**Background**

A group of dog-training clubs lends equipment to members whose dogs are alone by day. It wants a small tracked indoor robot that watches the dog, plays the owner's voice and gives a treat when the dog obeys. A small model-making and machine shop will build 50 a year. It can pay for one small mould, and two people assemble everything by hand.

**Goals**

- Drive at 0.25 m/s or more over hard floors, rugs and 10 mm sills, and turn on the spot.
- Hold at least 40 treats of 17 x 9 x 10 mm and 2 g each. Give them one at a time and know that each has arrived.
- Let the owner take out, fill and clean the treat store without tools.
- Turn the camera through at least 240° and raise it from level to straight up. Looking level and straight ahead, it must see the floor from 350 mm in front of the lens.
- Keep watch for six hours on a charge, at an average draw of 13.5 W.

**Constraints**

- At most 280 mm long, 250 mm wide and 310 mm high with the camera level and everything shut.
- At most 3.5 kg, so that any member can lift it.
- Withstand a dog's paw, 60 N, on the top of the body or on the camera housing; a nose, 20 N, on the place where treats arrive; and a hand, 30 N, on any opened door.
- Dry rooms, with hair and crumbs about.
- The clubs' software fixes the electronics: an 85 x 56 mm single-board computer with M2.5 holes on 58 x 49 mm, its accelerator board on the same holes, and a 25 x 24 mm camera board with M2 holes on 21 x 12.5 mm and a 120° x 80° lens.
- Workshop cost: at most 1,200 euros each, electronics included.

**Design reasoning**

**What the dog and the floor ask**

I size for the full 3.5 kg, or 34 N. With a 60 N paw on top, the tracks carry 94 N, 47 N each.

Turning on the spot is the hardest drive case. With 141 mm between the end wheels, 186 mm between the tracks and a friction of 1 on carpet, the scrubbing moment is 34 x 0.141 / 4 = 1.2 N m. That is 6.5 N at each track. At the belt's cord radius of 29.9 mm the sprocket needs 0.19 N m.

A 25 mm gearmotor gives 0.3 N m running and 0.95 N m stalled. At 100 rpm it drives the robot at 0.31 m/s.

**Where the motors go**

Rear motors would balance the weight of the head, but the rear axle is 92 mm behind the pan axis, and at that height the tub ends at about 93 mm. Half of a 25 mm motor would stick out. The motors therefore sit at the front, end to end across the tub, with 6.4 mm between them.

A sprocket straight on the motor's 4 mm shaft would be simplest. Its middle is 23.8 mm from the gearbox. With 47 N of weight and 32 N of stall pull, say 80 N, the shaft would see 80 x 23.8 / 6.3 = 300 MPa, all of it on the gearbox's bush. Instead, each sprocket runs on two 6803 bearings on a hollow aluminium snout. A brass hexagon hub passes through the snout and floats in a drive cap, so the motor gives torque only.

Each track unit is built on a 2.28 mm 5052 plate, laser-cut and bent. The track's load acts 46 mm outboard of the screws in the plate's two feet. If the feet take 47 N without help from the tub, each sees 23.5 x 46 / 13.4 mm³ = 80 MPa across its screw hole. With the whole 94 N on one side it is 160 MPa, still under the alloy's yield of about 190 MPa. But a paw at the deck's front edge can bring each side's 47 N forward to the sprocket, 28 mm ahead of the front foot. That foot then takes 47 x 112 / 84 = 63 N and sees about 215 MPa, too much without the tub's help.

**One mould, spent on the tracks**

Printed links would need no tool, but 35 rows a side make 3,500 links a year to print and pin, and they would rattle on hard floors. An EPDM belt pressed over an endless polyester cord takes the one mould we can afford, and it yields 100 belts a year.

The belt's lugs fit 14 pockets in a printed PETG sprocket and run in grooves in the turned acetal wheels. The idler slides 8 mm inward so that the belt goes on, and a draw screw tightens it.

The shells have to do without moulds. The six white pieces alone would need six tools. They are resin prints, sanded and painted, with bonded brass inserts wherever a screw ends in one. This choice does most for the cost aim.

**Forty treats through a small door**

One flat ring of 41 pockets, each 10.4 mm wide at its inner end with its wall, would be about 170 mm across. It would fill the body and need a door as wide. A loose hopper is smaller, but it cannot promise one treat at a time.

I stack four tiers of twelve pockets in a drum 83 mm across. Eleven pockets in each tier are filled, which makes 44 treats. Each floor has one hole, a step further round than the hole below, so every 30° step drops one treat out and passes one down from each tier above. This works in one direction only.

Dragging 88 g of treats at a 30 mm radius with friction 0.3 takes 0.008 N m. The geared stepper gives 0.032 N m, and the rest is for the star wheels and the detent.

The cassette slides out on rails through a side hatch and clicks home on magnets. Case, lid and star wheels are PETG, to be sealed for food. The chute falls at 25°, so a treat slides if friction stays below 0.45. A PTFE-coated steel liner provides that, and an infrared beam at the tray confirms the treat.

**A head that nods only upward**

A tilt axis through the middle of the head would balance it. But the yoke reaches 16 mm ahead of its axis and would run into the camera's plug, and the head would have to stand about 19 mm higher for its tail to swing past the turntable. I put the axis near the rear, 26 mm behind the pan axis. The head then sits about 1 mm above its turntable and nods upward through 119°.

The price is an unbalanced head. About 0.13 kg at 35 mm asks 0.045 N m of a micro servo that runs at 0.07 N m.

A paw would strip that servo, so the head is driven through a friction clutch. A wave washer presses with 80 N on two faces at a mean radius of about 4.7 mm. With friction 0.2 it slips at 0.15 N m, below the servo's 0.22 N m stall. At 0.3 it would take 0.23 N m, so the slip has to be measured and the washer chosen to suit. The head then comes to rest on the turntable. An acetal plate carries the servo's horn, so the spline bears no weight.

**Leads through the pan axis**

A servo directly under the turntable would block the centre, where the head's leads must pass. The turntable therefore stands on a hollow aluminium hub with an 18 mm bore, in a 6806 bearing. A 270° servo drives it from the side through two 40-tooth gears. Spinning turntable and head, 0.25 kg together, up to 180°/s in 0.1 s takes about 0.01 N m against 0.3 N m. Pins stop the turntable at 138° each way, so no slip ring is needed.

**Power, boards and plugs**

Six hours at 13.5 W is 81 Wh. Four 21700 cells give 84 Wh and lie flat between the tracks, behind a belly door. An aluminium chassis plate above them carries the computer, the carrier board and the dispenser's dock.

Motors, servos, stepper, bearings, speakers, battery and computer are bought. Two 40 mm speakers in closed cups carry the owner's voice.

Only two leads join top and base: a 14-core loom and the camera's USB lead. Both are long enough for the top to lie beside the base. Leads that would do harm if swapped have unlike plugs.

**Building and opening it**

1. Build each track unit on the bench and slide it into the tub from the side.
2. Lower in the chassis with its boards already on it, screw the track units to it through the floor, and fit spout, dock and cassette.
3. Build the head, deck and shells as one top, plug in its two leads and lower it on.
4. Drive four screws up through the tub, then fit the battery and its door.

The battery comes out after four screws. The belt tension and the track covers can be reached with the robot whole.

**Check against the brief**

- Size: met, within 280 x 250 x 310 mm. 250 mm long, or 252 mm with the idler right out; 227 mm wide; 280 mm high with the head level. Looking up, the head reaches about 320 mm.
- Mass: estimated at 2.8 kg, to be weighed.
- Speed: 0.31 m/s at the motor's rated speed, to be tested on carpet.
- Turning: 0.19 N m needed, 0.3 N m available; to be tested.
- Sills: 18.8 mm is clear under the belly's screw heads and 11.5 mm under the track frames, enough for 10 mm. Climbing is to be tested.
- Treats: met, 44 against 40. Single feeding is to be tested with real treats, since larger ones will not fit the pockets.
- Store out without tools: met. Latch, magnets and snap lid work by hand, and the star wheels and floors lift out for filling and cleaning.
- Camera: met. 270° of pan for the 240° asked, level to 119° upward, and the floor from 251 / tan 40° = 299 mm ahead. The deck's rim, 39 mm below the lens and 45 mm ahead of its glass, may hide the nearest 20 mm or so of that, which still meets 350 mm.
- Watch time: missed once the pack has aged. A new one gives 84 / 13.5 = 6.2 h, to be tested, but it falls short as soon as it has lost 3 of its 84 Wh. To last until a fifth is lost, it would need 81 / 0.8 = 101 Wh. Before release, either the pack must grow, and the tub with it, since the well is full, or the clubs must agree to a shorter watch as the pack ages. The larger pack's cells, its charging and the room for it have still to be worked out; the model has the 84 Wh pack.
- Paw on body or head: not shown. The tub's share of the load on the front feet has to be worked out, or the feet made thicker; the printed deck and head are to be tested.
- Nose on the tray: to be tested. The tray comes to rest on the tub's edge, 0.2 mm below it.
- Hand on the hatch: to be tested, and a weak spot. 30 N at the door's edge puts about 250 N on two short heels, some 26 MPa in printed resin. If the chosen resin can't bear that, the heels must be thicker.
- Cost: not costed; it must be priced against the 1,200 euros before release. Printed shells, laser-cut frames, a single mould and stock motors serve it.

Hair is the other risk: the wheels have no seals but those of their bearings, so all of these, the sprockets' too, are 2RS, the rubber-sealed kind. Running among hair and crumbs is to be tested, and the fan's open inlet under the nose may need a filter, which isn't in the model yet.

design.py (build123d, millimetres) builds the pieces and their assembly, and ends with product, the parts list, where each made piece names the folder of its shop programs. Its other words: bodies: what moves as one, the first standing still; joins: how the copies of a body hold; joints: a tree, each at 0 in the pose drawn; after: joints that move first; holds_by: the pair that keeps a setting, or hand, or load; stops: copies that meet at the end of a range; couples: gears, screws, belts and cables; followers: pushed along until they touch; rolls: how it runs on the floor; springs: their two ends; cables: drawn only; order: each copy with the way it comes from, and how far; show: about six seconds of the product at work; comes_out: pulls right out; along: threaded on before the wire is fixed; pushed: stays until it is moved on; bends: pressed aside as the other moves; yearly: how many are made in a year; spec: the ratings, loads, sizes and flows of such a product; drives: what moves each axis; tools: tool points with their payload. Part 1 of 4:

FILE: design.py
"""A tracked dog-training robot with a pan-tilt camera head and a treat dispenser. The front is -y, the hatch side +x."""

import functools
import math

from build123d import *


ADD, CUT, KEEP = Mode.ADD, Mode.SUBTRACT, Mode.INTERSECT
FAR = 130  # past every face of the body
SIDES = (1, -1)
SIDE_NAMES = tuple(zip(("left", "right"), SIDES))

# Shop standards
WALL = 2.5  # shells and tub
GAP = 0.2  # between printed pieces
SHEET = 2.28  # aluminium plates
BEND_R = 3.0
PCB = 1.6
PILOT, PILOT_SMALL = 2.3, 1.75  # for thread-forming screws 2.9 and 2.2, which go into PETG only
INSERT = {3: (4.6, 5, 7.5), 2: (3.2, 4, 5.3)}  # bonded brass inserts by thread: diameter, length, and the depth that a screw may reach
CLEAR_M2, CLEAR_M3, CLEAR_M4, SNUG_M3 = 2.4, 3.4, 4.5, 3.1
BOSS_D, BOSS_SMALL, ARM_W = 8.5, 5.8, 7

# Body: rows of height, half width, front and rear reach
BELLY_Z, WAIST_Z, RING_Z, RING_H, DECK_Z = 20, 77, 191, 3, 206
FULL_FRONT, FULL_REAR = 2.95, 3.6  # how square the plan is; 2 is an ellipse
BODY = ((73, 88, 105.3, 100.2), (83, 91, 106, 101), (96, 92.7, 106.2, 101.7), (110, 93, 106, 102), (125, 92.6, 105, 102),
        (141, 91.4, 103, 101.4), (157, 89.6, 100, 100), (172, 87.2, 96.2, 97.8), (184, 84.8, 92.4, 95.2),
        (192.5, 82.7, 89, 92.2), (200, 79.8, 85.3, 87.3), (208, 75.5, 80.2, 79.5))
TUB = ((19, 50, 66, 74), (21.5, 58, 78, 82), (25, 63, 87, 87), (30, 66, 95, 91), (37, 68.5, 101, 94), (46, 70.5, 104, 96),
       (55, 73, 105.3, 97.5), (63, 77.5, 105.7, 98.8), (71, 84.2, 105.7, 99.8), (79, 90.5, 105.7, 100.6))
SEAM = ((43, 18), (46, 70), (46, 125), (43.5, 194))  # front panel's edge: half width, height
CHIN_Z, LAP = 28.5, 1.8  # the line across the tub's nose; thickness of the lips behind the seams
RING_END, RING_W = -19, 7  # the light guide runs round the front as far as the hatch
RING_PINS = ((0, -85), (76.2, -35), (-76.2, -35))
TOP_SCREWS = ((28, -66), (58, -39), (45, 66))  # on each side, up into the deck
WAIST_SCREWS = ((42, -73), (40, 79))  # on each side, up through the tub
TOP_ARMS, WAIST_ARMS = ((28, -95), (90, -39), (45, 100)), ((64, -97), (40, 105))  # where their arms run into the wall
LUG_T, DECK_BOSS_Z, WAIST_SEAT_Z = 4, 202, 74

# Tracks: one row of tread and one drive lug to a pitch, which is measured along the cord in the middle of the carcass
TEETH, ROWS = 14, 35
WHEEL_R, CARCASS, TRACK_R, TRACK_W = 28.5, 2.8, 34.5, 40
CORD_R, CORD_W, CORD_T, CORD_RIDGE = WHEEL_R + CARCASS / 2, 36, 0.6, 1
PITCH = 2 * math.pi * CORD_R / TEETH
WHEELBASE = PITCH * (ROWS - TEETH) / 2
PAD_W, PAD_L, PAD_EDGE, PAD_SHOULDER, PAD_PANEL = 12.5, 8, 0.5, 1.6, (4.4, 7.4, 0.3)
TRACK_X, TRACK_Y, AXLE_Z = 93, 22, TRACK_R
DRIVE_Y, IDLER_Y = TRACK_Y - WHEELBASE / 2, TRACK_Y + WHEELBASE / 2
LUG_W, LUG_H, LUG_ROOT, LUG_TIP = 8, 4, 5.5, 3
WHEEL_W, GROOVE_W, GROOVE_DEPTH, ROAD_R, ROAD_SPAN = 32, 9, 4.3, 12, 22
ROAD_Z = AXLE_Z - WHEEL_R + ROAD_R  # under the belly, so that a key reaches the cover's screws
AXLES = ((IDLER_Y, AXLE_Z), (TRACK_Y - ROAD_SPAN, ROAD_Z), (TRACK_Y + ROAD_SPAN, ROAD_Z))
AXLE_D, BEARING_D, BEARING_W, BEARING_GAP, WHEEL_BORE = 6, 13, 5, 10.6, 10  # ball bearing 686
BEARING_SEAT, SPIGOT_D, SPIGOT_L, WASHER_T = BEARING_D - 0.08, 5, 2, 0.5
IDLER_DISH, IDLER_HOLES, IDLER_HOLE_D, IDLER_HOLE_R = 45, 6, 9, 15
FRAME_X, FRAME_R = 69.2, 19.5  # inner face
FRAME_OUT = FRAME_X + SHEET
TAKE_UP, TENSIONER = (8, 2), (10, 5, 13)  # the idler's travel in and out; its block's square, and its length before and behind the axle
DRAW_IN, DRAW_THREAD, DRAW_TAB = 6.5, 10.5, (12, 12)  # from the frame to the screw that draws the idler back; its thread; its tab's width and reach
FOOT_SPAN, FOOT_W, FOOT_X, FOOT_END, FOOT_Z, RELIEF = 42, 20, 47, 41.5, 24.8, 2.5  # the feet lie in pockets of the belly
FEET = [(s * FOOT_X, TRACK_Y + k * FOOT_SPAN) for s in SIDES for k in (-1, 1)]
COVER_X, COVER_R, COVER_T, COVER_BOSS, COVER_BOSS_D, COVER_PILOT = 110.6, 25.5, 3, 7, 8.4, 0.8
COVER_EDGE, COVER_RIM, COVER_BEAD, COVER_FIELD = 0.4, 2.2, 4.2, 0.7  # chamfer; from the edge to the V-groove and to the field; their depth
ROAD_SPOTS, COVER_REST = [(y - TRACK_Y, z - AXLE_Z) for y, z in AXLES[1:]], (0, 12.5)  # from the track's middle
MOTOR_D, MOTOR_L, MOTOR_HOLES, MOTOR_SHAFT, MOTOR_PLUG = 25, 66, 17, 4, 5.5  # 25GA gearmotor
SNOUT_BEARING, SNOUT_GAP, SNOUT_FLANGE, SNOUT_SCREW_R = (17, 26, 5), 6, (39, 3.8), 16.2  # ball bearing 6803
HUB_X, HUB_L, HUB_AF, HUB_BORE_L, HUB_HOLLOW, SET_SCREW_AT = 73.5, 34, 10, 9, (7, 20), 3.2
HUB_CROWN, HUB_FLOAT = HUB_AF / 2 - 0.2, 0.3
SPROCKET_BACK, SPROCKET_NOSE, SPROCKET_WEB, CAP_SCREW_R = -15, 11, 2.5, 17.5  # from the track's middle
ARCH_X, ARCH_R = 65.7, 37

# Inside the tub
CHASSIS_Z, CHASSIS_W, CHASSIS_FRONT, CHASSIS_REAR = 48, 125, -63, 73
BOARD_Z, COMPUTER_Z = CHASSIS_Z + 8, CHASSIS_Z + 18  # the computer's upper USB sockets stand above the track's arch
CARRIER_Y, CARRIER_SIZE, CARRIER_HOLES = -28, (104, 68), (94, 58)
COMPUTER_AT, COMPUTER_HOLES, STACK_GAP = (9, 43), (58, 49), 16  # middle of the Raspberry Pi hole pattern
BATTERY, BATTERY_Y, BATTERY_LEAD, BATTERY_SOCKET = (74, 87, 23), 20, (27, 10.5), (11, 7, 9)  # four 21700 cells
DOOR_T, DOOR_TOP, DOOR_SIZE = 1.52, BELLY_Z + 2, (79, 108)
DOOR_SCREWS = [(s * 27, BATTERY_Y + k * 49) for s in SIDES for k in SIDES]
PANEL_Y, PANEL_Z, PANEL_H, SWITCH_X, FAN_X, JACK_X = 92, 60, 27, -22, 3, 24
FAN, FAN_T, FAN_HOLES = 25, 10, 20
FAN_SCREWS = [(FAN_X + s * FAN_HOLES / 2, PANEL_Z + FAN_HOLES / 2) for s in SIDES]
DOCK_POST, DOCK_POSTS = 60, [(s * 57, y) for s in SIDES for y in (-11, 51)]
USB_AT = (-54.5, -19, PCB + 12.3)  # mouth of the camera's socket, on the computer
# Where the leads plug into the carrier board, and into the top board under the deck
SOCKETS = {"battery": (BATTERY_LEAD[0], 0), "switch": (15, 0), "charger": (38.5, 1), "computer": (-3, 1), "stepper": (-30, 1), "loom": (-46, -28),
           "left motor": (26, -56.5), "right motor": (-26, -56.5), "light bar": (0, -56.5), "emitter": (38, -56.5), "receiver": (-38, -56.5),
           "fan": (48, -34), "hall": (48, -44)}
TOP_BOARD_AT, TOP_BOARD_Z, TOP_BOARD, TOP_BOARD_HOLES = (-56, 12), 198, (24, 64), 55
TOP_SOCKETS = {"ring": (-64, -8), "loom": (-64, 8), "usb": (-64, 27), "right speaker": (-56, -6), "left speaker": (-56, 3), "reed": (-56, 11), "pan": (-56, 22),
               "tilt": (-48, -7), "camera": (-48, 4), "head lamp": (-48, 14)}
LAMP_SOCKET, EYE_SOCKET = -3.5, 15  # below the light bar's row of LEDs; beside the head board's middle
BAR_Z, BAR_SIZE, LAMP_Y, LAMP_SIZE, LAMP_HOLES = 45, (41, 4), -94, (68, 14), 58  # light bar and its board

# Speaker grilles, about their centre, just under the skin
GRILLE_AT, GRILLE_ANGLE = (76, -79.1, 113), 54
GRILLE_R, GRILLE_BACK, GRILLE_BORE, GRILLE_CEILING, GRILLE_SCREW_R = 24, -8.5, 38, -2, 22
GRILLE_FACE = ((6, 1.8), (6.8, 1.2), (18, -0.5), (21, -1.6), (23.4, -1.6), (24, -2.2))
GRILLE_EYE, GRILLE_THREAD = (9.6, 0.5), 4.2  # diameter, depth; depth
GRILLE_GROOVES, GRILLE_GROOVE_W = ((18.2, -1), (21.4, -2.1)), 0.8  # radius, floor
GRILLE_RINGS = ((8.2, 24, 1.2), (11, 24, 1.5), (13.7, 36, 1.5), (16.4, 44, 1.6))  # radius, holes, diameter
SPEAKER_D, SEAT_T, CUP_L, CUP_WALL, SPEAKER_PAD = 40, 2, 19.7, 1.6, (20, 3)

# Hatch
HATCH_Y, HATCH_Z, HATCH_W, HATCH_H, HATCH_R = 20, 139.5, 94, 96, 13  # outside of the black bead
BEAD, DOOR_GAP, SURROUND, OUTER_LINE = 2, 0.6, (2.5, 3.5), (2.2, 3.5)  # widths at the sides, and above and below
SILL_Z = HATCH_Z - HATCH_H / 2 + BEAD
SHELF_Z = (WAIST_Z + 3.3, WAIST_Z + 6)
HINGE_X, HINGE_Z, KNUCKLE_W, HINGE_L, HINGE_PIN = 89.4, SILL_Z + 3.8, 26, 40, 2
FRAME_EARS = ((83.5, -38, 103), (77.5, -38, 169), (70, 79, 103), (63, 79, 169))
LATCH_Z, LATCH_BITE, LATCH_TRAVEL, LATCH_BACK, LATCH_SLIDE = 148, 2, 2.9, 79, 86.4
SCOOP_TOP, SCOOP_DEPTH = 171, 1.6  # the groove in which a fingernail gets under the latch's button
BUTTON_H, BUTTON_PROUD, BUTTON_SUNK = 13.4, 0.5, 0.6
JAMB_Y = HATCH_Y - HATCH_W / 2 + BEAD
KEEPER_T, KEEPER_SCREWS, LATCH_PEG_Y = 1.52, [(-12, LATCH_Z + k * 8) for k in SIDES], -17
SPRING_Y, SPRING_L, SPRING_FREE, SPRING_D, SPRING_WIRE = -14, 11, 15.5, 4, 0.4
KICK_PAD, KICK_Z, KICK_SQUEEZE = (20, 8), 106, 1.5  # the foam that throws the unlatched door open
REED_AT, DOOR_MAGNET = (83.5, JAMB_Y - 4, 116), (85, JAMB_Y + 5, 122)  # both with their axes upright

# Spout
SPOUT_W, SPOUT_TOP, SPOUT_R, SPOUT_WALL, SPOUT_BACK = 66, 105, 11, 3, -74
TRAY_Z, TRAY_TIP, TRAY_T, TRAY_ROOT, TRAY_DISH, TRAY_BED = 76, -123, 6.5, 66.5, 3, -96  # the floor is level from TRAY_BED forward
SPOUT_EARS, BEAM_Y, BEAM_Z = [(s * 38.5, -90) for s in SIDES], -80, 79
CHUTE_W, CHUTE_WALL, CHUTE_TOP, CHUTE_FOOT = 23, 1.8, (5, 111.5), (SPOUT_BACK - 3, TRAY_Z - 2)
LINER = (CHUTE_W - 0.3, 86, 0.61)
TREAT = (17, 9, 10)

# Dispenser
DRUM_Y, DRUM_D, DRUM_BORE, POCKETS, TIERS = HATCH_Y, 83, 78, 12, 4
STEP = 360 / POCKETS
STEPPER_Z = CHASSIS_Z + SHEET + DOCK_POST
STEPPER_OFFSET, STEPPER_EARS, STEPPER_SHAFT, STEPPER_FLATS_Z = 8, 35, (5, 3), 4  # 28BYJ-48
FEED_MODULE, FEED_TEETH, FEED_SHIFT, FEED_GEAR_W, FEED_PINION_W = 1.5, POCKETS, 0.5, 7, 5.5  # one tooth to a pocket
STEPPER_X = -FEED_MODULE * (FEED_TEETH + 2 * FEED_SHIFT)  # the gears stand a little apart, for the play of rails and spindle
DRUM_Z, DOCK_T, RAIL_T, RAIL_PLAY, CHANNEL_W = STEPPER_Z + 10.5, 3, 3, 0.4, 25.4
BASE_T, BASE_W, BASE_L, TIER_H, FLOOR_T, STAR_H, STAR_HUB, PLUG_H = 2, 87.4, 84, 13.5, 1.5, 11.4, 17, 3.5
DRUM_H = BASE_T + TIERS * TIER_H - FLOOR_T + PLUG_H
FLOOR_TABS, TAB_W, TAB_OUT = (105, 225, 325), 5, 1.1  # uneven, so that a floor goes in one way up only
GRIP_X, GRIP_H = BASE_L / 2 + 33, 24
LEG_D, LEG_L, LEG_OUT, LEG_X, LEG_Y, GROOVE_Z = 3, 14, 8, 30, 38.5, DRUM_Z - 8.6  # the pins that the cassette stands on, and the floor of their grooves
LEGS = [(s * LEG_X, k * LEG_Y) for s in SIDES for k in SIDES] + [(GRIP_X - 7, 0)]
DETENT_R, DETENT_AT, DETENT_ARM, DETENT_T, DETENT_SCREWS = 4.5, 14.2, (2, 19), 1.5, [(46, 0), (57, 0)]  # its nose's radius and place; width and length
SPINDLE_AF, SPINDLE_FOOT, SPINDLE_TOP, SPINDLE_SQUARE, SPINDLE_DROP, SPINDLE_PLAY, SPINDLE_THREAD = 10, 9, 6, 5, 5, 0.4, 7
BARB, BARB_ANGLE, ARM_ANGLE, WINDOW_TOP = 0.8, 4, 25, 1.25  # the lid's catches
CATCH, CATCH_Y, CATCH_WALL = (10, 3), 32, 0.9  # the magnets that hold the cassette home
HOME_R, HALL_R = 13.4, 15

# Deck and pan joint
DECK = ((0, 76, 81, 81), (6, 73, 77, 77))
DECK_TOP, DECK_UNDER, PAD_Z = DECK_Z + 7, DECK_Z + 4.5, DECK_Z + 8
TABLE_D, TABLE_Z, TABLE_TOP, TABLE_UNDER, NECK_D, NECK_TOP = 108, PAD_Z + 0.5, 224, 221, 70, 225.5
NECK_STEP = (78, 0.6)
PAN_BEARING, PAN_BEARING_Z = (30, 42, 7), 205  # ball bearing 6806
PAN_FLANGE, PAN_BORE, PAN_SCREW_R, PAN_RANGE = (33, 2.5), 18, 12, 135
PAN_STOP_R, PAN_STOP_D, PAN_STOP = 42, 6, 138
MODULE, PAN_TEETH, GEAR_W, GEAR_COLLAR, BACKLASH = 1, 40, 6, 3, 0.1
GEAR_Z, PINION_Y, PINION_TURN = PAN_BEARING_Z - GEAR_COLLAR - GEAR_W, -MODULE * PAN_TEETH, 180 / PAN_TEETH
HOUSING_D, HOUSING_FLANGE, HOUSING_SCREW_R, HOUSING_BORE = 45, (59.5, 2.3), 26.8, 39.5
SERVO_EARS_Z, SERVO_PLATE_T, SERVO_MID, SERVO_HOLES, HORN_HOLES = GEAR_Z - 14, 3.04, 10, (48, 10), 14  # standard servo
HOOK_X, HOOK_Y, HOOK_Z = -34, (-4, 10), 184  # where the head's leads lie under the deck
SERVO_POSTS = ((-27, PINION_Y), (43, PINION_Y - 10), (43, PINION_Y + 10))

# Head: rows of height, half width at the face, half width, rear reach, and how square the rear is
HEIGHT, HEAD_Z, HEAD_WALL, ROOF_R, ROOF_Y = 280, 226.5, 2.2, 260, 15
HEAD = ((225.8, 20, 36, 32, 2.6), (228, 25, 41, 37.5, 2.6), (232, 27.5, 42.9, 39.8, 2.6), (239, 28, 43, 40, 2.6), (249, 28, 42.7, 39.4, 2.6),
        (258, 28, 42.1, 38.6, 2.7), (265, 28, 40.4, 37, 2.9), (268, 28, 38.7, 34.7, 3.1), (270.5, 28, 36.6, 32.3, 3.3),
        (273, 27.6, 33.9, 29.6, 3.6), (275.5, 26.8, 30.4, 26.6, 4), (278, 24.8, 26.2, 23.3, 4.5), (280.5, 21.2, 21.4, 19.7, 5))
FACE_Y, FACE_LEAN, LENS_Z = -35, 4, 251  # where the shell ends at the height of the lens
BEZEL, BEZEL_Z, BEZEL_W, BEZEL_T = (57, 49.5, 6, 10), 250, 2.6, 2  # width, height, upper and lower radius
STRIPE_X, STRIPE_W, STRIPE_END, STRIPE_T = 29.5, 4.5, 20, 1.1
COVER_SEAM_Y, FLANK_Y, FLANK_Z, CREASE_Z = -4.5, -14, (234, 262), 265.5
RECESS_Y, LENS_RING, LENS_GLASS, EYE_Z, EYE = -30, 32, 23, 232.5, (10.5, 4.4)
CAMERA_Y, CAMERA_HOLES, EYE_BOARD_Y, EYE_BOARD, EYE_HOLES = -15, (21, 12.5), -23.5, (38, 9), 18
EYE_BOARD_Z, FACE_SCREWS, FACE_RIB_Y = 234, [(s * 11, 268.5) for s in SIDES], -21
HEAD_SCREWS, MIC_AT = [(s * 31, 8) for s in SIDES], (-24, -12)

# Tilt joint
TILT_Y, TILT_Z, TILT_RANGE = 26, 250, (-1, 119)
YOKE_X, YOKE_FRONT, YOKE_REAR, YOKE_Z, YOKE_SCREWS = 20, 10, 36, NECK_TOP - 2, [(s * 14, 15) for s in SIDES]
CHEEK_IN, CHEEK_OUT, HORN_D = YOKE_X + 0.6, YOKE_X + 5, 13
PLATE_T, PLATE_Z, PLATE_SCREWS = 3, 238, ((15, 243), (15, 254.5))
MICRO_EARS_X, MICRO_MID, MICRO_HOLES = 6, TILT_Z - 5.2, 28  # MG90S
CLUTCH_T = 1  # the wave washer as it sits; it is 1.6 high when free
BUSH_X, BUSH_D, BUSH_FLANGE, BUSH_BORE = YOKE_X - 0.6, 6, (11, 1), SNUG_M3
BUSH_L = CHEEK_OUT + CLUTCH_T - BUSH_X
COMB_Y, COMB_Z, COMB_SLOTS = -2.5, 231, (0, 5)  # where the head grips the camera's and the lamp's leads


# Features that the pieces share; each works on the part that is being built

def block(xs, ys, zs, mode=ADD):
    """A box between two values on each axis."""
    with Locations(tuple(sum(span) / 2 for span in (xs, ys, zs))):
        Box(*(abs(b - a) for a, b in (xs, ys, zs)), mode=mode)


def rod(d, start, end, mode=ADD):
    """A cylinder from one point to another."""
    way = Vector(end) - Vector(start)
    add(Solid.make_cylinder(d / 2, way.length, Plane(start, z_dir=way)), mode=mode)


def posts(d, spots, z0, z1, mode=ADD):
    """Upright bosses, or holes."""
    with Locations(*[(x, y, (z0 + z1) / 2) for x, y in spots]):
        Cylinder(d / 2, abs(z1 - z0), mode=mode)


def turned(*profile, angles=(0, 360), mode=ADD):
    """A body of revolution about z through (radius, height) points."""
    with BuildSketch(Plane.XZ.rotated((0, 0, angles[0]))) as section:
        Polygon(*profile, align=None)
    revolve(section.sketch, Axis.Z, angles[1] - angles[0], mode=mode)


def polar(r, count, start=0):
    return [(r * math.cos(a), r * math.sin(a)) for a in (math.radians(start + 360 * k / count) for k in range(count))]


def grid(size, at=(0, 0)):
    return [(at[0] + i * size[0] / 2, at[1] + k * size[1] / 2) for i in SIDES for k in SIDES]


def both(spots):
    return [(s * x, y) for s in SIDES for x, y in spots]


def facing(at, z_dir, x_dir=None):
    """A place whose z points along z_dir."""
    return Location(Plane(at, x_dir=x_dir, z_dir=z_dir))


def rounded(left, right, low, high, radii):
    """A rectangle with its own radius at each corner: lower left, lower right, upper right, upper left."""
    with BuildSketch() as shape:
        corners = ((left, low), (right, low), (right, high), (left, high))
        Polygon(*corners, align=None)
        for corner, r in zip(corners, radii):
            if r:
                fillet(shape.vertices().sort_by_distance((*corner, 0))[0], r)
    return shape.sketch


def prism(shape, plane, start, end):
    """A flat shape laid on a plane and drawn out from start to end along its normal."""
    return Solid.extrude(plane.offset(start) * shape.face(), plane.z_dir * (end - start))


def insert_seats(piece):
    """The holes for a piece's inserts, each with a shoulder and room for the screw's tip."""
    for size, (d, length, depth) in INSERT.items():
        for place in [place for place, host in inserts(size) if host == piece]:
            for across, deep in ((d + 0.1, length), (size + 0.4, depth)):
                rod(across, place.position, (place * Pos(0, 0, -deep)).position, CUT)


def spur_gear(module, teeth, shift=0):
    """Involute teeth of 20 degrees, with a tooth on +x."""
    pitch_r, pressure = module * teeth / 2, math.radians(20)
    base, mid = pitch_r * math.cos(pressure), pitch_r + shift * module
    root, tip, thick = mid - 1.25 * module, mid + module, module * (math.pi / 2 + 2 * shift * math.tan(pressure)) - BACKLASH
    involute = lambda r: math.tan(a := math.acos(min(base / r, 1))) - a
    half = lambda r: thick / 2 / pitch_r + involute(pitch_r) - involute(r)
    with BuildSketch() as shape:
        with BuildLine():
            for k in range(teeth):
                at = lambda r, s, k=k: Vector(r, 0).rotate(Axis.Z, 360 * k / teeth + s * math.degrees(half(r)))
                ThreePointArc(at(root, -1), at(mid, -1), at(tip, -1))
                Line(at(tip, -1), at(tip, 1))
                ThreePointArc(at(tip, 1), at(mid, 1), at(root, 1))
                Line(at(root, 1), at(root, -1, k + 1))
        make_face()
    return shape.sketch


# The skin, from which the shells are cut

def plan(z, half, front, rear):
    """The body's outline at one height."""
    points = []
    for k in range(32):
        s, c = math.sin(k * math.pi / 16), math.cos(k * math.pi / 16)
        n, reach = (FULL_REAR, rear) if c > 0 else (FULL_FRONT, front)
        r = (abs(s) ** n + abs(c) ** n) ** (-1 / n)
        points.append(Vector(half * r * s, reach * r * c, z))
    return Wire([Edge.make_spline(points, periodic=True, parameters=list(range(33)))])


def inward(rows, wall, columns=(1, 2, 3)):
    """The rows moved in by a wall's thickness, measured square to the skin."""
    near = [(rows[max(k - 1, 0)], rows[min(k + 1, len(rows) - 1)]) for k in range(len(rows))]
    return [[v - wall * math.hypot(1, (b[i] - a[i]) / (b[0] - a[0])) * (i in columns) for i, v in enumerate(row)] for row, (a, b) in zip(rows, near)]


@functools.cache
def skin(rows, inset=0):
    return Solid.make_loft([plan(*row) for row in inward(rows, inset)])


@functools.cache
def layer(rows, outer, inner):
    """What lies between two depths under the skin."""
    return skin(rows, outer) - skin(rows, inner)


def slab(at, inset, z0, z1):
    """The body's outline at one height, moved in and drawn out upright."""
    low, high = next((a, b) for a, b in zip(BODY, BODY[1:]) if a[0] <= at <= b[0])
    sizes = [u + (v - u) * (at - low[0]) / (high[0] - low[0]) - inset for u, v in zip(low[1:], high[1:])]
    return Solid.extrude(Face(plan(z0, *sizes)), (0, 0, z1 - z0))


def between_seams(grow, z0=BELLY_Z - 1, z1=RING_Z + 1):
    """The front of the body between its two seams, moved out by grow."""
    with BuildPart() as part:
        with BuildSketch(Plane.XZ):
            with BuildLine():
                left, right = (Spline(*[(s * (x + grow), z) for x, z in SEAM]) for s in SIDES)
                Line(left @ 0, right @ 0)
                Line(left @ 1, right @ 1)
            make_face()
        extrude(amount=FAR)
        block((-FAR, FAR), (-FAR, -60), (z0, z1), KEEP)
    return part.part


def head_plan(z, corner, half, rear, n):
    """The head's outline at one height: straight across the face, swelling to the flanks, round behind."""
    front, widest = FACE_Y - 1 + (z - LENS_Z) * math.tan(math.radians(FACE_LEAN)), 3
    side = [(corner, front), (corner + 0.45 * (half - corner), front + 8), (corner + 0.82 * (half - corner), front + 20)]
    for k in range(5):
        c, s = math.cos(k * math.pi / 10), math.sin(k * math.pi / 10)
        r = (c ** n + s ** n) ** (-1 / n)
        side.append((half * r * c, widest + (rear - widest) * r * s))
    points = [Vector(x, y, z) for x, y in (*side, (0, rear), *[(-x, y) for x, y in side[::-1]])]
    return Wire([Edge.make_spline(points, parameters=list(range(len(points)))), Edge.make_line(points[-1], points[0])])


FACE = Plane((0, FACE_Y, LENS_Z), x_dir=(1, 0, 0), z_dir=(0, -math.cos(math.radians(FACE_LEAN)), math.sin(math.radians(FACE_LEAN))))


@functools.cache
def head_skin(inset=0):
    """The head under its crowned roof; the room inside stops a wall's thickness behind the face."""
    with BuildPart() as part:
        add(Solid.make_loft([head_plan(*row) for row in inward(HEAD, inset)]))
        with Locations(Location((0, ROOF_Y, HEIGHT - ROOF_R), (0, 90, 0))):
            Sphere(ROOF_R - inset, rotation=(0, 0, 0), mode=KEEP)
        split(bisect_by=Plane.XY.offset(HEAD_Z + inset))
        split(bisect_by=FACE.offset(-inset if inset >= HEAD_WALL else 0.5 * (inset != 0)), keep=Keep.BOTTOM)
    return part.part


# Running gear. These pieces lie with x along the track, y up and z outward.

def track_rows(start=0):
    """Places one pitch apart along the cord, from the belt's -x end: y points out of the belt."""
    run, places = WHEELBASE / PITCH, []
    for k in range(ROWS):
        half, along = divmod((k + start - TEETH / 4) % ROWS, ROWS / 2)
        places.append(Rot(0, 0, 180 * half) * Pos(min(along, run) * PITCH - WHEELBASE / 2, 0) * Rot(0, 0, -max(along - run, 0) * 360 / TEETH))
    return places


def tread_row():
    """Two pads with sunk panels, the notched and ribbed block between them, their tie bar, and the drive lug inside."""
    root, (long, wide, deep), middle = CORD_R, PAD_PANEL, (TRACK_W - PAD_W + PAD_EDGE - PAD_SHOULDER) / 2
    with BuildPart() as part:
        with BuildSketch(Plane.XY.offset(TRACK_W / 2 - PAD_W)):
            Polygon((-PAD_L / 2 - 0.6, root), (PAD_L / 2 + 0.6, root), (PAD_L / 2, TRACK_R), (-PAD_L / 2, TRACK_R), align=None)
        extrude(amount=PAD_W)
        chamfer(part.faces().sort_by(Axis.Y)[-1].edges(), PAD_EDGE)
        split(bisect_by=Plane((0, TRACK_R, TRACK_W / 2 - PAD_SHOULDER), z_dir=(0, -1, -1)))
        block((-long / 2, long / 2), (TRACK_R - deep, TRACK_R), (middle - wide / 2, middle + wide / 2), CUT)
        mirror(about=Plane.XY)
        block((-4.2, 4.2), (root, TRACK_R - 0.3), (-5, 5))
        for s in SIDES:
            block((s * 2.2, s * 5), (root, TRACK_R), (-1.3, 1.3), CUT)
        block((-1.5, 1.5), (root, TRACK_R - 1.2), (-8, 8))
        block((-1, 1), (root, TRACK_R), (-3.5, 3.5))
    with BuildPart() as lug:
        with BuildSketch():
            Polygon((-LUG_ROOT / 2, WHEEL_R + 1), (-LUG_ROOT / 2, WHEEL_R), (-LUG_TIP / 2, WHEEL_R - LUG_H), (LUG_TIP / 2, WHEEL_R - LUG_H),
                    (LUG_ROOT / 2, WHEEL_R), (LUG_ROOT / 2, WHEEL_R + 1), align=None)
        extrude(amount=LUG_W / 2, both=True)
    return part.part, lug.part


def band(r, thick, wide, mode=ADD):
    """An endless band round the wheels."""
    with BuildSketch() as shape:
        SlotCenterToCenter(WHEELBASE, 2 * r + thick)
        SlotCenterToCenter(WHEELBASE, 2 * r - thick, mode=CUT)
    extrude(shape.sketch, wide / 2, both=True, mode=mode)


def make_track():
    """Moulded over its cord; the ridges that carry the cord in the mould leave a fine groove between the lugs."""
    tread, lug = tread_row()
    with BuildPart() as part:
        band(CORD_R, CARCASS, TRACK_W - 1.4)
        with Locations(*track_rows()):
            add(tread)
            add(lug)
        with Locations(*track_rows(0.5)):
            block((-CORD_RIDGE / 2, CORD_RIDGE / 2), (WHEEL_R - 1, CORD_R), (-TRACK_W, TRACK_W), CUT)
        band(CORD_R, CORD_T, CORD_W, CUT)
    return part.part


FOOT_TOP = FOOT_Z - AXLE_Z
FOOT_ROOT, DRAW_ROOT = FOOT_TOP + BEND_R, WHEELBASE / 2 + FRAME_R  # where the bends leave the plate
SNOUT_SPOTS = polar(SNOUT_SCREW_R, 3)


def snout_spots(side):
    """The snout's screws on a track frame: one behind the motor, two clear of its port."""
    return [(side * (x - WHEELBASE / 2), y) for x, y in SNOUT_SPOTS]


def frame_plate(side):
    """The upright part of a track frame, with the motor at its front end."""
    front, (way_in, way_out) = -side * WHEELBASE / 2, TAKE_UP
    with BuildSketch() as shape:
        SlotCenterToCenter(WHEELBASE, 2 * FRAME_R)
        with Locations((front, 0)):
            Circle(SNOUT_FLANGE[0] / 2 + 1.5)
        with Locations(*ROAD_SPOTS):
            Circle(6.5)
        with Locations((side * (DRAW_ROOT - 2), 0)):
            Rectangle(4, DRAW_TAB[0])
        with Locations((-FOOT_SPAN, FOOT_ROOT), (FOOT_SPAN, FOOT_ROOT)):
            Rectangle(FOOT_W + 2 * RELIEF, FRAME_R, align=(Align.CENTER, Align.MAX), mode=CUT)
            with Locations(*[(s * (FOOT_W + RELIEF) / 2, 0) for s in SIDES]):
                SlotCenterToCenter(2, RELIEF, rotation=90, mode=CUT)
        with Locations((front, 0)):
            Circle(3.6, mode=CUT)
            with GridLocations(0, MOTOR_HOLES, 1, 2):
                Circle(CLEAR_M3 / 2, mode=CUT)
        with Locations(*snout_spots(side)):
            Circle(1.5, mode=CUT)
        with Locations((side * (WHEELBASE + way_out - way_in) / 2, 0)):
            SlotCenterToCenter(way_in + way_out, SPIGOT_D + GAP, mode=CUT)
        with Locations(*ROAD_SPOTS, COVER_REST):
            Circle(SPIGOT_D / 2, mode=CUT)
    return shape.sketch


def bent_leg(width, reach):
    """A leg of a track frame, which leaves the plate toward -y and is bent inboard."""
    outer = BEND_R + SHEET
    with BuildSketch() as section:
        add(rounded(-outer, 1, -reach, SHEET, (0, 0, 0, outer)))
        add(rounded(-BEND_R, 2, -reach - 1, 0, (0, 0, 0, BEND_R)), mode=CUT)
    return prism(section.sketch, Plane.YZ, -width / 2, width / 2)


def track_frame(side):
    with BuildPart() as part:
        extrude(frame_plate(side), SHEET, dir=(0, 0, 1))
        for x in (-FOOT_SPAN, FOOT_SPAN):
            add(Pos(x, FOOT_ROOT) * bent_leg(FOOT_W, FRAME_X - FOOT_END))
            rod(CLEAR_M4, (x, FOOT_TOP, FOOT_X - FRAME_X), (x, FOOT_TOP - SHEET, FOOT_X - FRAME_X), CUT)
        add(Pos(side * DRAW_ROOT, 0) * Rot(0, 0, side * 90) * bent_leg(*DRAW_TAB))
        rod(CLEAR_M3, (side * DRAW_ROOT, 0, -DRAW_IN), (side * FAR, 0, -DRAW_IN), CUT)
    return part.part


def make_left_track_frame():
    return track_frame(1)


def make_right_track_frame():
    return track_frame(-1)


SNOUT_R, SNOUT_SHOULDER = SNOUT_BEARING[0] / 2 - 0.005, TRACK_X - SNOUT_GAP / 2 - SNOUT_BEARING[2] - FRAME_OUT
CLIP_D, CLIP_T, CLIP_AT = 16.2, 1, SNOUT_SHOULDER + 2 * SNOUT_BEARING[2] + SNOUT_GAP + GAP  # circlip DIN 471, 17
SNOUT_L, SNOUT_BORE, SNOUT_RECESS = 32, 13, (23.5, 1.9)
SNOUT = ((SNOUT_R - 0.5, SNOUT_L), (SNOUT_R, SNOUT_L - 0.5), (SNOUT_R, SNOUT_SHOULDER), (9.8, SNOUT_SHOULDER), (9.8, SNOUT_FLANGE[1]),
         (SNOUT_FLANGE[0] / 2, SNOUT_FLANGE[1]), (SNOUT_FLANGE[0] / 2, 0))
SNOUT_INSIDE = ((SNOUT_RECESS[0] / 2, 0), (SNOUT_RECESS[0] / 2, SNOUT_RECESS[1]), (SNOUT_BORE / 2, SNOUT_RECESS[1]))
CAP_SCREWS = polar(CAP_SCREW_R, 3)


def make_snout():
    """A hollow axle on the frame, for the sprocket's two 6803 bearings: weight and belt pull pass the motor's shaft by."""
    with BuildPart() as part:
        turned(*SNOUT, *SNOUT_INSIDE, (SNOUT_BORE / 2, SNOUT_L))
        turned((CLIP_D / 2, CLIP_AT), (SNOUT_R, CLIP_AT), (SNOUT_R, CLIP_AT + CLIP_T + 0.1), (CLIP_D / 2, CLIP_AT + CLIP_T + 0.1), mode=CUT)
        posts(SNUG_M3, SNOUT_SPOTS, 0, SNOUT_FLANGE[1], CUT)
    return part.part


def sprocket_seat(face):
    """From one face inward: the lead-in, the seat for the 26 mm outer ring of a 6803 bearing, and its shoulder."""
    r, way = SNOUT_BEARING[1] / 2 + 0.02, math.copysign(1, face)
    return [(r + 0.5, face), (r, face - way * 0.5), (r, way * SNOUT_GAP / 2), (r - 1.3, way * SNOUT_GAP / 2)]


def make_sprocket():
    half, hollow = WHEEL_W / 2, WHEEL_R - GROOVE_DEPTH - 2
    with BuildPart() as part:
        posts(2 * WHEEL_R, [(0, 0)], SPROCKET_BACK, half)
        chamfer(part.edges().filter_by(GeomType.CIRCLE), 0.5)
        posts(2 * hollow, [(0, 0)], SPROCKET_BACK + SPROCKET_WEB, half, CUT)
        with BuildSketch(Plane.XY.offset(SPROCKET_BACK)):
            Circle(SNOUT_BEARING[1] / 2 + 2.5)
            with PolarLocations(hollow - 3.5, 6):
                Rectangle(8, 1.8)
            with Locations(*CAP_SCREWS):
                Circle(3.5)
        extrude(amount=SPROCKET_NOSE - SPROCKET_BACK)
        with BuildSketch():
            with PolarLocations(0, TEETH):
                Polygon((WHEEL_R - GROOVE_DEPTH, -LUG_TIP / 2 - 0.2), (WHEEL_R + 1, -LUG_ROOT / 2 - 0.7), (WHEEL_R + 1, LUG_ROOT / 2 + 0.7),
                        (WHEEL_R - GROOVE_DEPTH, LUG_TIP / 2 + 0.2), align=None)
        extrude(amount=GROOVE_W / 2, both=True, mode=CUT)
        turned((0, SPROCKET_BACK), *sprocket_seat(SPROCKET_BACK), *sprocket_seat(SPROCKET_NOSE)[::-1], (0, SPROCKET_NOSE), mode=CUT)
        posts(PILOT, CAP_SCREWS, SPROCKET_NOSE - 9, SPROCKET_NOSE, CUT)
    return part.part


def make_drive_cap():
    """Screwed to the sprocket; its hexagon floats on the hub, which so carries torque only."""
    with BuildPart() as part:
        with BuildSketch():
            Circle(HUB_AF + 1)
            with PolarLocations(CAP_SCREW_R / 2, len(CAP_SCREWS)):
                SlotCenterToCenter(CAP_SCREW_R, 8)
            RegularPolygon((HUB_AF + HUB_FLOAT) / 2, 6, major_radius=False, mode=CUT)
            with Locations(*CAP_SCREWS):
                Circle(SNUG_M3 / 2, mode=CUT)
        extrude(amount=SHEET)
    return part.part


def make_sprocket_hub():
    """Takes the 4 mm D-shaft of the gearmotor, and runs through the snout to the drive cap; the set screw bears on the shaft's flat."""
    with BuildPart() as part:
        hexagon(HUB_AF, 0, HUB_L)
        r, shaft, hollow, floor = HUB_CROWN, MOTOR_SHAFT / 2, HUB_HOLLOW[0] / 2, HUB_L - HUB_HOLLOW[1]
        turned((shaft + 0.3, 0), (r, 0), (r + 1.2, 1.2), (r + 1.2, HUB_L - 1.2), (r, HUB_L), (hollow, HUB_L), (hollow, floor), (shaft - 0.1, floor - 1),
               (shaft - 0.1, HUB_BORE_L), (shaft, HUB_BORE_L), (shaft, 0.3), mode=KEEP)
        rod(3, (0, 0, SET_SCREW_AT), (0, HUB_AF, SET_SCREW_AT), CUT)
    return part.part


def wheel_bore(dish=0):
    """One half of a wheel's bore, from the face inward: the dish, the lead-in and the bearing's seat."""
    face, seat = WHEEL_W / 2, BEARING_GAP / 2
    mouth = BEARING_GAP / 2 + BEARING_W + 0.5 if dish else face
    start = [(dish / 2, face), (dish / 2, mouth)] if dish else []
    return [*start, (BEARING_SEAT / 2 + 0.4, mouth), (BEARING_SEAT / 2, mouth - 0.4), (BEARING_SEAT / 2, seat), (WHEEL_BORE / 2, seat)]


def wheel_rim(r):
    """One half of a wheel's rim, from the face to the groove for the track's lugs."""
    return [(r - 0.8, WHEEL_W / 2), (r, WHEEL_W / 2 - 0.8), (r, GROOVE_W / 2), (r - GROOVE_DEPTH, GROOVE_W / 2)]


def wheel(r, dish=0):
    half = wheel_bore(dish)[::-1] + wheel_rim(r)
    turned(*half, *[(x, -z) for x, z in half[::-1]])


def make_idler():
    with BuildPart() as part:
        wheel(WHEEL_R, IDLER_DISH)
        posts(IDLER_HOLE_D, polar(IDLER_HOLE_R, IDLER_HOLES), -WHEEL_W, WHEEL_W, CUT)
    return part.part


def make_road_wheel():
    with BuildPart() as part:
        wheel(ROAD_R)
    return part.part


STUB_L, AXLE_SHOULDER, AXLE_THREAD = COVER_X - COVER_BOSS - FRAME_OUT, TRACK_X - BEARING_GAP / 2 - BEARING_W - FRAME_OUT, 9
AXLE_FOOT, AXLE_BORE, ROAD_AXLE_L = ((SPIGOT_D / 2 - 0.3, -SPIGOT_L), (SPIGOT_D / 2 - 0.03, 0.3 - SPIGOT_L), (SPIGOT_D / 2 - 0.03, 0), (5.5, 0)), 3.2, STUB_L + COVER_PILOT


def axle_nose(length):
    """An axle from its free end: lead-in, the journal for two 686 bearings, their shoulder, and the collar."""
    r = AXLE_D / 2 - 0.005
    return ((r - 0.3, length), (r, length - 0.3), (r, AXLE_SHOULDER), (4.1, AXLE_SHOULDER), (4.1, 4.4), (AXLE_FOOT[-1][0], 3))


def sleeve(outside, bore):
    with BuildPart() as part:
        turned((bore / 2, outside[0][1]), *outside, (bore / 2, outside[-1][1]))
    return part.part


def make_road_axle():
    """Its spigot stands in the frame and its nose in the cover; the cover's screw goes through it."""
    return sleeve((*AXLE_FOOT, *axle_nose(ROAD_AXLE_L)[::-1]), AXLE_BORE)


def make_stub_axle():
    """Tapped M3 from both ends. One carries the idler, and one is the rest behind the cover's upper edge."""
    with BuildPart() as part:
        add(sleeve((*AXLE_FOOT, *axle_nose(STUB_L)[::-1]), 2.5))
        posts(AXLE_BORE, [(0, 0)], -SPIGOT_L, 0, CUT)
        for z in (0, STUB_L - AXLE_THREAD):
            posts(3, [(0, 0)], z, z + AXLE_THREAD, CUT)
    return part.part


def make_tensioner():
    """Lies behind the idler's slot, under the axle's screw; a screw through the frame's tab draws it back."""
    side, ahead, behind = TENSIONER
    with BuildPart() as part:
        block((-ahead, behind), (-side / 2, side / 2), (-side, 0))
        posts(CLEAR_M3, [(0, 0)], -side, 0, CUT)
        rod(2.5, (0, 0, -DRAW_IN), (behind, 0, -DRAW_IN), CUT)
        rod(3, (behind - DRAW_THREAD, 0, -DRAW_IN), (behind, 0, -DRAW_IN), CUT)
    return part.part


COVER_THREAD, COVER_DRILL, COVER_SEAT = 6.5, 7.5, AXLE_D + 0.1


def sunk(r, lean):
    """A round-ended plate as deep as the cover's field, whose edge leans out or in at 45 degrees."""
    with BuildPart() as part:
        for z, grow in ((COVER_T - COVER_FIELD, 0), (COVER_T, lean * COVER_FIELD)):
            with BuildSketch(Plane.XY.offset(z)):
                SlotCenterToCenter(WHEELBASE, 2 * (r + grow))
        loft(ruled=True)
    return part.part


def make_track_cover():
    """A plain field inside a double raised rim, with tapped bosses behind."""
    with BuildPart() as part:
        with BuildSketch():
            SlotCenterToCenter(WHEELBASE, 2 * COVER_R)
        extrude(amount=COVER_T)
        chamfer(part.faces().sort_by(Axis.Z)[-1].edges(), COVER_EDGE)
        add(sunk(COVER_R - COVER_BEAD, 1), mode=CUT)
        add(sunk(COVER_R - COVER_RIM, 1) - sunk(COVER_R - COVER_RIM, -1), mode=CUT)
        posts(COVER_BOSS_D, [*ROAD_SPOTS, COVER_REST], -COVER_BOSS, 0)
        for d, depth in ((COVER_SEAT, COVER_PILOT), (3, COVER_THREAD), (2.5, COVER_DRILL)):
            posts(d, ROAD_SPOTS, -COVER_BOSS, depth - COVER_BOSS, CUT)
    return part.part


# Tub and what it holds

def arch(side, grow=0):
    """The room for one track."""
    with BuildSketch() as shape:
        with Locations((TRACK_Y, AXLE_Z)):
            SlotCenterToCenter(WHEELBASE, 2 * (ARCH_R + grow))
    return prism(shape.sketch, Plane.YZ, side * (ARCH_X - grow), side * FAR)


def bar_outline(grow=0):
    with BuildSketch() as shape:
        with Locations((0, BAR_Z)):
            SlotOverall(BAR_SIZE[0] + 2 * grow, BAR_SIZE[1] + 2 * grow)
    return shape.sketch


def door_outline(grow=0):
    w, l = DOOR_SIZE[0] / 2 + grow, DOOR_SIZE[1] / 2 + grow
    return rounded(-w, w, BATTERY_Y - l, BATTERY_Y + l, (7, 7, 7, 7))


def motor_port(d, x0, x1, mode=ADD):
    """An oval about the motors, drawn out forward for the plug on each encoder."""
    with BuildSketch() as shape:
        with Locations((DRIVE_Y - MOTOR_PLUG / 2, AXLE_Z)):
            SlotCenterToCenter(MOTOR_PLUG, d)
    add(prism(shape.sketch, Plane.YZ, x0, x1), mode=mode)

def foot_pocket(x, y, grow=0, mode=ADD):
    """The room for one foot of a track frame, which slides in from the side."""
    side, half = math.copysign(1, x), FOOT_W / 2 + 0.3 + grow
    block((side * (FOOT_END - 0.3 - grow), side * FAR), (y - half, y + half), (0, FOOT_Z + grow), mode)


def tub_room():
    """The hollow of the tub, less all that stands in it."""
    top, w, l = WAIST_Z - GAP, BATTERY[0] / 2 + 0.5, BATTERY[1] / 2 + 0.5
    with BuildPart() as solid:
        block((-FAR, FAR), (-FAR, FAR), (0, BELLY_Z + WALL))
        block((-FAR, FAR), (-FAR, FAR), (top - 2, FAR))
        for s in SIDES:
            add(arch(s, WALL))
            motor_port(MOTOR_D + 4.4, s * 42, s * FAR)
            block((s * 41, s * (ARCH_X - WALL)), (DRIVE_Y - MOTOR_PLUG - 15, DRIVE_Y + 15), (AXLE_Z, CHASSIS_Z + 2), CUT)
            rod(BOSS_SMALL, (s * LAMP_HOLES / 2, LAMP_Y, BAR_Z), (s * LAMP_HOLES / 2, -FAR, BAR_Z))
        block((-w - 2, w + 2), (BATTERY_Y - l - 2, BATTERY_Y + l + 2), (0, CHASSIS_Z))
        add(prism(door_outline(2), Plane.XY, 0, DOOR_TOP + 2))
        posts(BOSS_D, DOOR_SCREWS, 0, DOOR_TOP + 9)
        posts(11, FEET, 0, CHASSIS_Z)
        for x, y in FEET:
            block((x * 0.82, x * 1.5), (y - 1, y + 1), (0, CHASSIS_Z))
            foot_pocket(x, y, WALL)
        posts(10.6, both(WAIST_SCREWS), 0, WAIST_Z)
        for x, y in both(WAIST_SCREWS):
            block((x, x * 3), (y - 1, y + 1), (0, top - 4))
        for x, y in SPOUT_EARS:
            bracket((x, y), (x, -FAR), TRAY_Z - 13, TRAY_Z - SPOUT_WALL, BOSS_D)
        block((SWITCH_X - 14.5, JACK_X + 10), (PANEL_Y - 2, FAR), (PANEL_Z - PANEL_H / 2 - 2, PANEL_Z + PANEL_H / 2 + 2))
    with BuildPart() as mouth:
        add(slab(WAIST_Z, WALL + 0.4 + LAP, top - 2.5, WAIST_Z + 10))
        posts(10.6, both(WAIST_SCREWS), 0, WAIST_Z, CUT)
    return skin(TUB, WALL) - solid.part, mouth.part


def make_tub():
    top, w, l = WAIST_Z - GAP, BATTERY[0] / 2 + 0.5, BATTERY[1] / 2 + 0.5
    with BuildPart() as part:
        add(skin(TUB))
        block((-FAR, FAR), (-FAR, FAR), (BELLY_Z, top), KEEP)
        add(layer(TUB, -1, 0.9) & (between_seams(0.4) - between_seams(-0.4, 0, FAR)), mode=CUT)
        add(layer(TUB, -1, 0.6) & between_seams(0, CHIN_Z, CHIN_Z + 0.6), mode=CUT)
        add(slab(WAIST_Z, WALL + 0.4, top - 0.5, WAIST_Z + 3))  # the lip inside the shells
        for s in SIDES:
            add(arch(s), mode=CUT)
            motor_port(MOTOR_D + 3.8, s * 44, s * (FRAME_X - 0.6))
        posts(10.6, both(WAIST_SCREWS), top - 1, WAIST_Z)
        for room in tub_room():
            add(room, mode=CUT)
        block((-SPOUT_W / 2 - GAP, SPOUT_W / 2 + GAP), (-FAR, -90), (TRAY_ROOT - GAP, FAR), CUT)
        add(prism(bar_outline(0.1), Plane.XZ, 90, FAR), mode=CUT)
        # Motor ports, battery well and screw holes
        motor_port(MOTOR_D + 1.4, -FAR, FAR, CUT)
        block((-w, w), (BATTERY_Y - l, BATTERY_Y + l), (0, CHASSIS_Z), CUT)
        add(prism(door_outline(GAP), Plane.XY, 0, DOOR_TOP), mode=CUT)
        for x in (-LAMP_HOLES / 2, LAMP_HOLES / 2):  # the way for the driver to the lamp board's screws
            rod(8, (x, BATTERY_Y - l - 3, BAR_Z), (x, BATTERY_Y, BAR_Z), CUT)
        for x, y in FEET:
            foot_pocket(x, y, mode=CUT)
        posts(CLEAR_M4, FEET, 0, CHASSIS_Z, CUT)
        posts(7, both(WAIST_SCREWS), 0, WAIST_SEAT_Z, CUT)
        posts(CLEAR_M3, both(WAIST_SCREWS), 0, WAIST_Z, CUT)
        insert_seats("Tub")
        # Rear panel with switch, charging socket and the fan's outlet, and the air inlet under the nose
        add(prism(rounded(SWITCH_X - 12.5, JACK_X + 8, PANEL_Z - PANEL_H / 2, PANEL_Z + PANEL_H / 2, (3, 3, 3, 3)), Plane.XZ, -FAR, -PANEL_Y), mode=CUT)
        with BuildSketch(Plane.XZ.offset(-PANEL_Y)):
            with Locations((SWITCH_X, PANEL_Z)):
                Rectangle(19.2, 12.9)
            with Locations((JACK_X, PANEL_Z)):
                Circle(4.1)
            for k, length in enumerate((12, 20, 22, 20, 12), -2):
                with Locations((FAN_X + 4.2 * k, PANEL_Z)):
                    SlotOverall(length, 2.7, rotation=90)
            with Locations(*FAN_SCREWS):
                Circle(1.45)
        extrude(amount=3, mode=CUT)
        with BuildSketch(Plane.XY.offset(BELLY_Z - 1)):
            with Locations((0, DRIVE_Y - 12)), GridLocations(5, 0, 11, 1):
                SlotOverall(12, 2.5, rotation=90)
        extrude(amount=6, mode=CUT)
    return part.part


def make_battery_door():
    with BuildPart() as part:
        add(prism(door_outline(), Plane.XY, 0, DOOR_T))
        posts(CLEAR_M3, DOOR_SCREWS, 0, DOOR_T, CUT)
    return part.part


BATTERY_TOP, PAD_T = DOOR_TOP + BATTERY[2], 4.5


def make_battery_pad():
    """Drawn free; the battery squeezes it by a third."""
    with BuildPart() as part:
        with BuildSketch():
            RectangleRounded(56, 36, 3)
        extrude(amount=PAD_T)
    return part.part


CARRIER_SPOTS, COMPUTER_SPOTS = grid(CARRIER_HOLES, (0, CARRIER_Y)), grid(COMPUTER_HOLES, COMPUTER_AT)
CLINCH_HOLE, STANDOFF_HOLE = 5.4, 4.2


def make_chassis():
    """Ties the track frames together, roofs the battery and carries the boards and the dock."""
    with BuildPart() as part:
        with BuildSketch():
            add(rounded(-CHASSIS_W / 2, CHASSIS_W / 2, CHASSIS_FRONT, CHASSIS_REAR, (14, 14, 14, 14)))
            with Locations((0, -40)):
                RectangleRounded(64, 22, 5, mode=CUT)
            with Locations(BATTERY_LEAD):
                SlotOverall(18, 10, mode=CUT)
            for d, spots in ((CLINCH_HOLE, FEET), (STANDOFF_HOLE, CARRIER_SPOTS + COMPUTER_SPOTS), (CLEAR_M3, DOCK_POSTS)):
                with Locations(*spots):
                    Circle(d / 2, mode=CUT)
        extrude(amount=SHEET)
    return part.part


def board(size, holes, d, thickness=PCB):
    with BuildPart() as part:
        with BuildSketch():
            RectangleRounded(*size, 2)
            with Locations(*holes):
                Circle(d / 2, mode=CUT)
        extrude(amount=thickness)
    return part.part


def make_carrier_board():
    return board(CARRIER_SIZE, grid(CARRIER_HOLES), 3.2)


def make_lamp_board():
    return board(LAMP_SIZE, both([(LAMP_HOLES / 2, 0)]), CLEAR_M2)


TOP_BOARD_SPOTS = [(TOP_BOARD_AT[0], TOP_BOARD_AT[1] + s * TOP_BOARD_HOLES / 2) for s in SIDES]


def make_top_board():
    return board(TOP_BOARD, [(0, s * TOP_BOARD_HOLES / 2) for s in SIDES], CLEAR_M3)


def make_light_bar():
    """A diffuser that stands flush in the tub's nose; its flange is glued behind the wall."""
    with BuildPart() as part:
        add(layer(TUB, -0.2, 3.5) & prism(bar_outline(), Plane.XZ, 90, FAR))
        add(layer(TUB, WALL + 0.1, WALL + 1.6) & prism(bar_outline(2.5), Plane.XZ, 90, FAR))
    return part.part


# White shells

def at_grille(side, depth=0):
    """The grille's place on one front corner; z points out of the body."""
    x, y, z = GRILLE_AT
    s, c = math.sin(math.radians(GRILLE_ANGLE)), math.cos(math.radians(GRILLE_ANGLE))
    return facing((side * x, y, z), (side * s, -c, 0), (c, side * s, 0)) * Pos(0, 0, depth)


def bracket(spot, toward, z0, z1, width=ARM_W):
    """A round-ended arm from a screw's place out into the wall."""
    way = Vector(toward) - Vector(spot)
    with BuildSketch(Plane.XY.offset(z0)) as shape:
        with Locations((Vector(spot) + Vector(toward)) / 2):
            SlotCenterToCenter(way.length, width, rotation=math.degrees(math.atan2(way.Y, way.X)))
    extrude(shape.sketch, z1 - z0)


def hatch_outline(grow=0):
    """The outside of the hatch's black bead, moved out by grow."""
    w, h = HATCH_W / 2 + grow, HATCH_H / 2 + grow
    return rounded(HATCH_Y - w, HATCH_Y + w, HATCH_Z - h, HATCH_Z + h, [HATCH_R + grow] * 4)


def surround_outline(grow):
    """The outside of the white strip round the bead, whose lower rear corner is nearly square."""
    w, h, r = HATCH_W / 2 + SURROUND[0] + grow, HATCH_H / 2 + SURROUND[1] + grow, HATCH_R + SURROUND[0] + grow
    return rounded(HATCH_Y - w, HATCH_Y + w, HATCH_Z - h, HATCH_Z + h, (r, 4 + grow, r, r))


def hatch_opening(grow=0):
    """The bead, and all within the black line that runs on from the light guide, down the rear and back along the bottom."""
    rear, low = HATCH_Y + HATCH_W / 2 + SURROUND[0] + OUTER_LINE[0], HATCH_Z - HATCH_H / 2 - SURROUND[1] - OUTER_LINE[1]
    with BuildSketch() as shape:
        add(rounded(RING_END - grow, rear + grow, low - grow, RING_Z + RING_H + 1.5, (2, 0, 16, 0)))
        chamfer(shape.vertices().sort_by_distance((rear, low, 0))[0], 3.5)
        add(hatch_outline(grow))
    return shape.sketch


def sideways(shape, start=55, end=FAR):
    return prism(shape, Plane.YZ, start, end)


@functools.cache
def side_shell():
    """The left half of the barrel behind the front panel, with its speaker seat and screw arms."""
    ring_top, seat = RING_Z + RING_H, GRILLE_BACK - SEAT_T
    with BuildPart() as part:
        block((0.1, FAR), (-FAR, FAR), (WAIST_Z + GAP, ring_top))
        add(between_seams(0.25), mode=CUT)
        block((-FAR, FAR), (-FAR, RING_END), (RING_Z, ring_top), CUT)
        add(skin(BODY, WALL), mode=CUT)
        with Locations(at_grille(1, seat)):
            Cylinder(GRILLE_R + 2.2, -seat, align=(Align.CENTER, Align.CENTER, Align.MIN))
        for spot, toward in zip(TOP_SCREWS[1:], TOP_ARMS[1:]):
            bracket(spot, toward, RING_Z - LUG_T, RING_Z)
        for spot, toward in zip(WAIST_SCREWS, WAIST_ARMS):
            bracket(spot, toward, WAIST_Z + 3.5, WAIST_Z + 9)
        posts(BOSS_D, WAIST_SCREWS, WAIST_Z, WAIST_Z + 9)
        add(skin(BODY), mode=KEEP)
        with Locations(at_grille(1, GRILLE_BACK)):
            Cylinder(GRILLE_R + GAP, 12, align=(Align.CENTER, Align.CENTER, Align.MIN), mode=CUT)
            Cylinder(GRILLE_BORE / 2 - 0.5, 12, mode=CUT)
            with GridLocations(0, 2 * GRILLE_SCREW_R, 1, 2):
                Cylinder(CLEAR_M2 / 2, 12, mode=CUT)
        posts(CLEAR_M3, TOP_SCREWS[1:], RING_Z - LUG_T, RING_Z, CUT)
    return part.part


def make_left_shell():
    with BuildPart() as part:
        add(side_shell())
        add(sideways(hatch_opening(0.1)), mode=CUT)
        scoop = sideways(surround_outline(0)) & sideways(rounded(JAMB_Y - BEAD - SURROUND[0] - 0.1, RING_END, WAIST_Z, SCOOP_TOP, (0, 0, 0, SURROUND[0])))
        add(scoop - skin(BODY, SCOOP_DEPTH), mode=CUT)
        shelf = slab(SHELF_Z[0], 1, *SHELF_Z) - slab(SHELF_Z[0], 10, *SHELF_Z)  # stiffens the strip under the hatch
        add(shelf & Solid.make_box(FAR, 114, HEIGHT, Plane((75, -36, 0))))
        for x, y, z in FRAME_EARS:
            add(Solid.make_cylinder(3, 20, Plane((x, y, z), z_dir=(1, 0, 0))) & skin(BODY, 1.5))
        insert_seats("Left shell")
    return part.part


def make_right_shell():  # like the left one without its hatch
    strip = lambda x0, x1, end: Solid.make_box(x1 - x0, 60, RING_Z - WAIST_Z - 2 * end, Plane((x0, 60, WAIST_Z + end)))
    right = mirror(side_shell(), about=Plane.YZ)
    with BuildPart() as part:
        add(right)
        add(layer(BODY, 1.5, 3.5) & strip(-6, -0.6, 6))  # the lip behind the rear seam
        add(layer(BODY, WALL + GAP, WALL + GAP + LAP) & strip(-5, 4, 5))
        insert_seats("Right shell")
    return part.part


def hood_outline(grow=0, low=TRAY_Z - SPOUT_WALL):
    w, r = SPOUT_W / 2 + grow, SPOUT_R + grow
    return rounded(-w, w, low, SPOUT_TOP + grow, (0, 0, r, r))


def make_front_panel():
    low, high = WAIST_Z + 11, RING_Z - 3
    with BuildPart() as part:
        add(between_seams(-0.25, WAIST_Z + GAP, RING_Z))
        add(skin(BODY, WALL), mode=CUT)
        for spot, toward in zip(both(TOP_SCREWS[:1]), both(TOP_ARMS[:1])):
            bracket(spot, toward, RING_Z - LUG_T, RING_Z)
        add(skin(BODY), mode=KEEP)
        for depths, reach in (((WALL + GAP, WALL + GAP + LAP), 3), ((1.5, 3.5), -0.6)):  # the lips behind the seams
            add(layer(BODY, *depths) & (between_seams(reach, low, high) - between_seams(-5)))
        add(prism(hood_outline(GAP), Plane.XZ, 90, FAR), mode=CUT)
        posts(CLEAR_M3, both(TOP_SCREWS[:1]), RING_Z - LUG_T, RING_Z, CUT)
    return part.part


def make_collar():
    """The band above the light guide; its seam runs on behind the hatch."""
    low = RING_Z + RING_H
    with BuildPart() as part:
        block((-FAR, FAR), (-FAR, FAR), (low, DECK_Z))
        add(skin(BODY, WALL), mode=CUT)
        add(slab(low, -1, low, low + 2) - slab(low, RING_W + 2, low, low + 2))  # the ledge over the light guide
        for spot, toward in zip(both(TOP_SCREWS), both(TOP_ARMS)):
            bracket(spot, toward, low, low + 4)
        add(skin(BODY), mode=KEEP)
        for s in SIDES:  # the front seams run on as grooves
            add(Solid.make_box(0.6, FAR, DECK_Z - low, Plane((s * SEAM[-1][0] - 0.3, -FAR, low))) - skin(BODY, 0.5), mode=CUT)
        posts(BOSS_D, both(TOP_SCREWS), RING_Z, DECK_BOSS_Z)
        posts(CLEAR_M3, both(TOP_SCREWS), RING_Z, DECK_BOSS_Z, CUT)
        posts(2.3, RING_PINS, RING_Z + 0.5, low)
        add((slab(low, 3.6, RING_Z + 0.3, low) - slab(low, 3.6 + LAP, RING_Z, low)) & Solid.make_box(2 * FAR, FAR, 300, Plane((-FAR, 78, 0))))
    return part.part
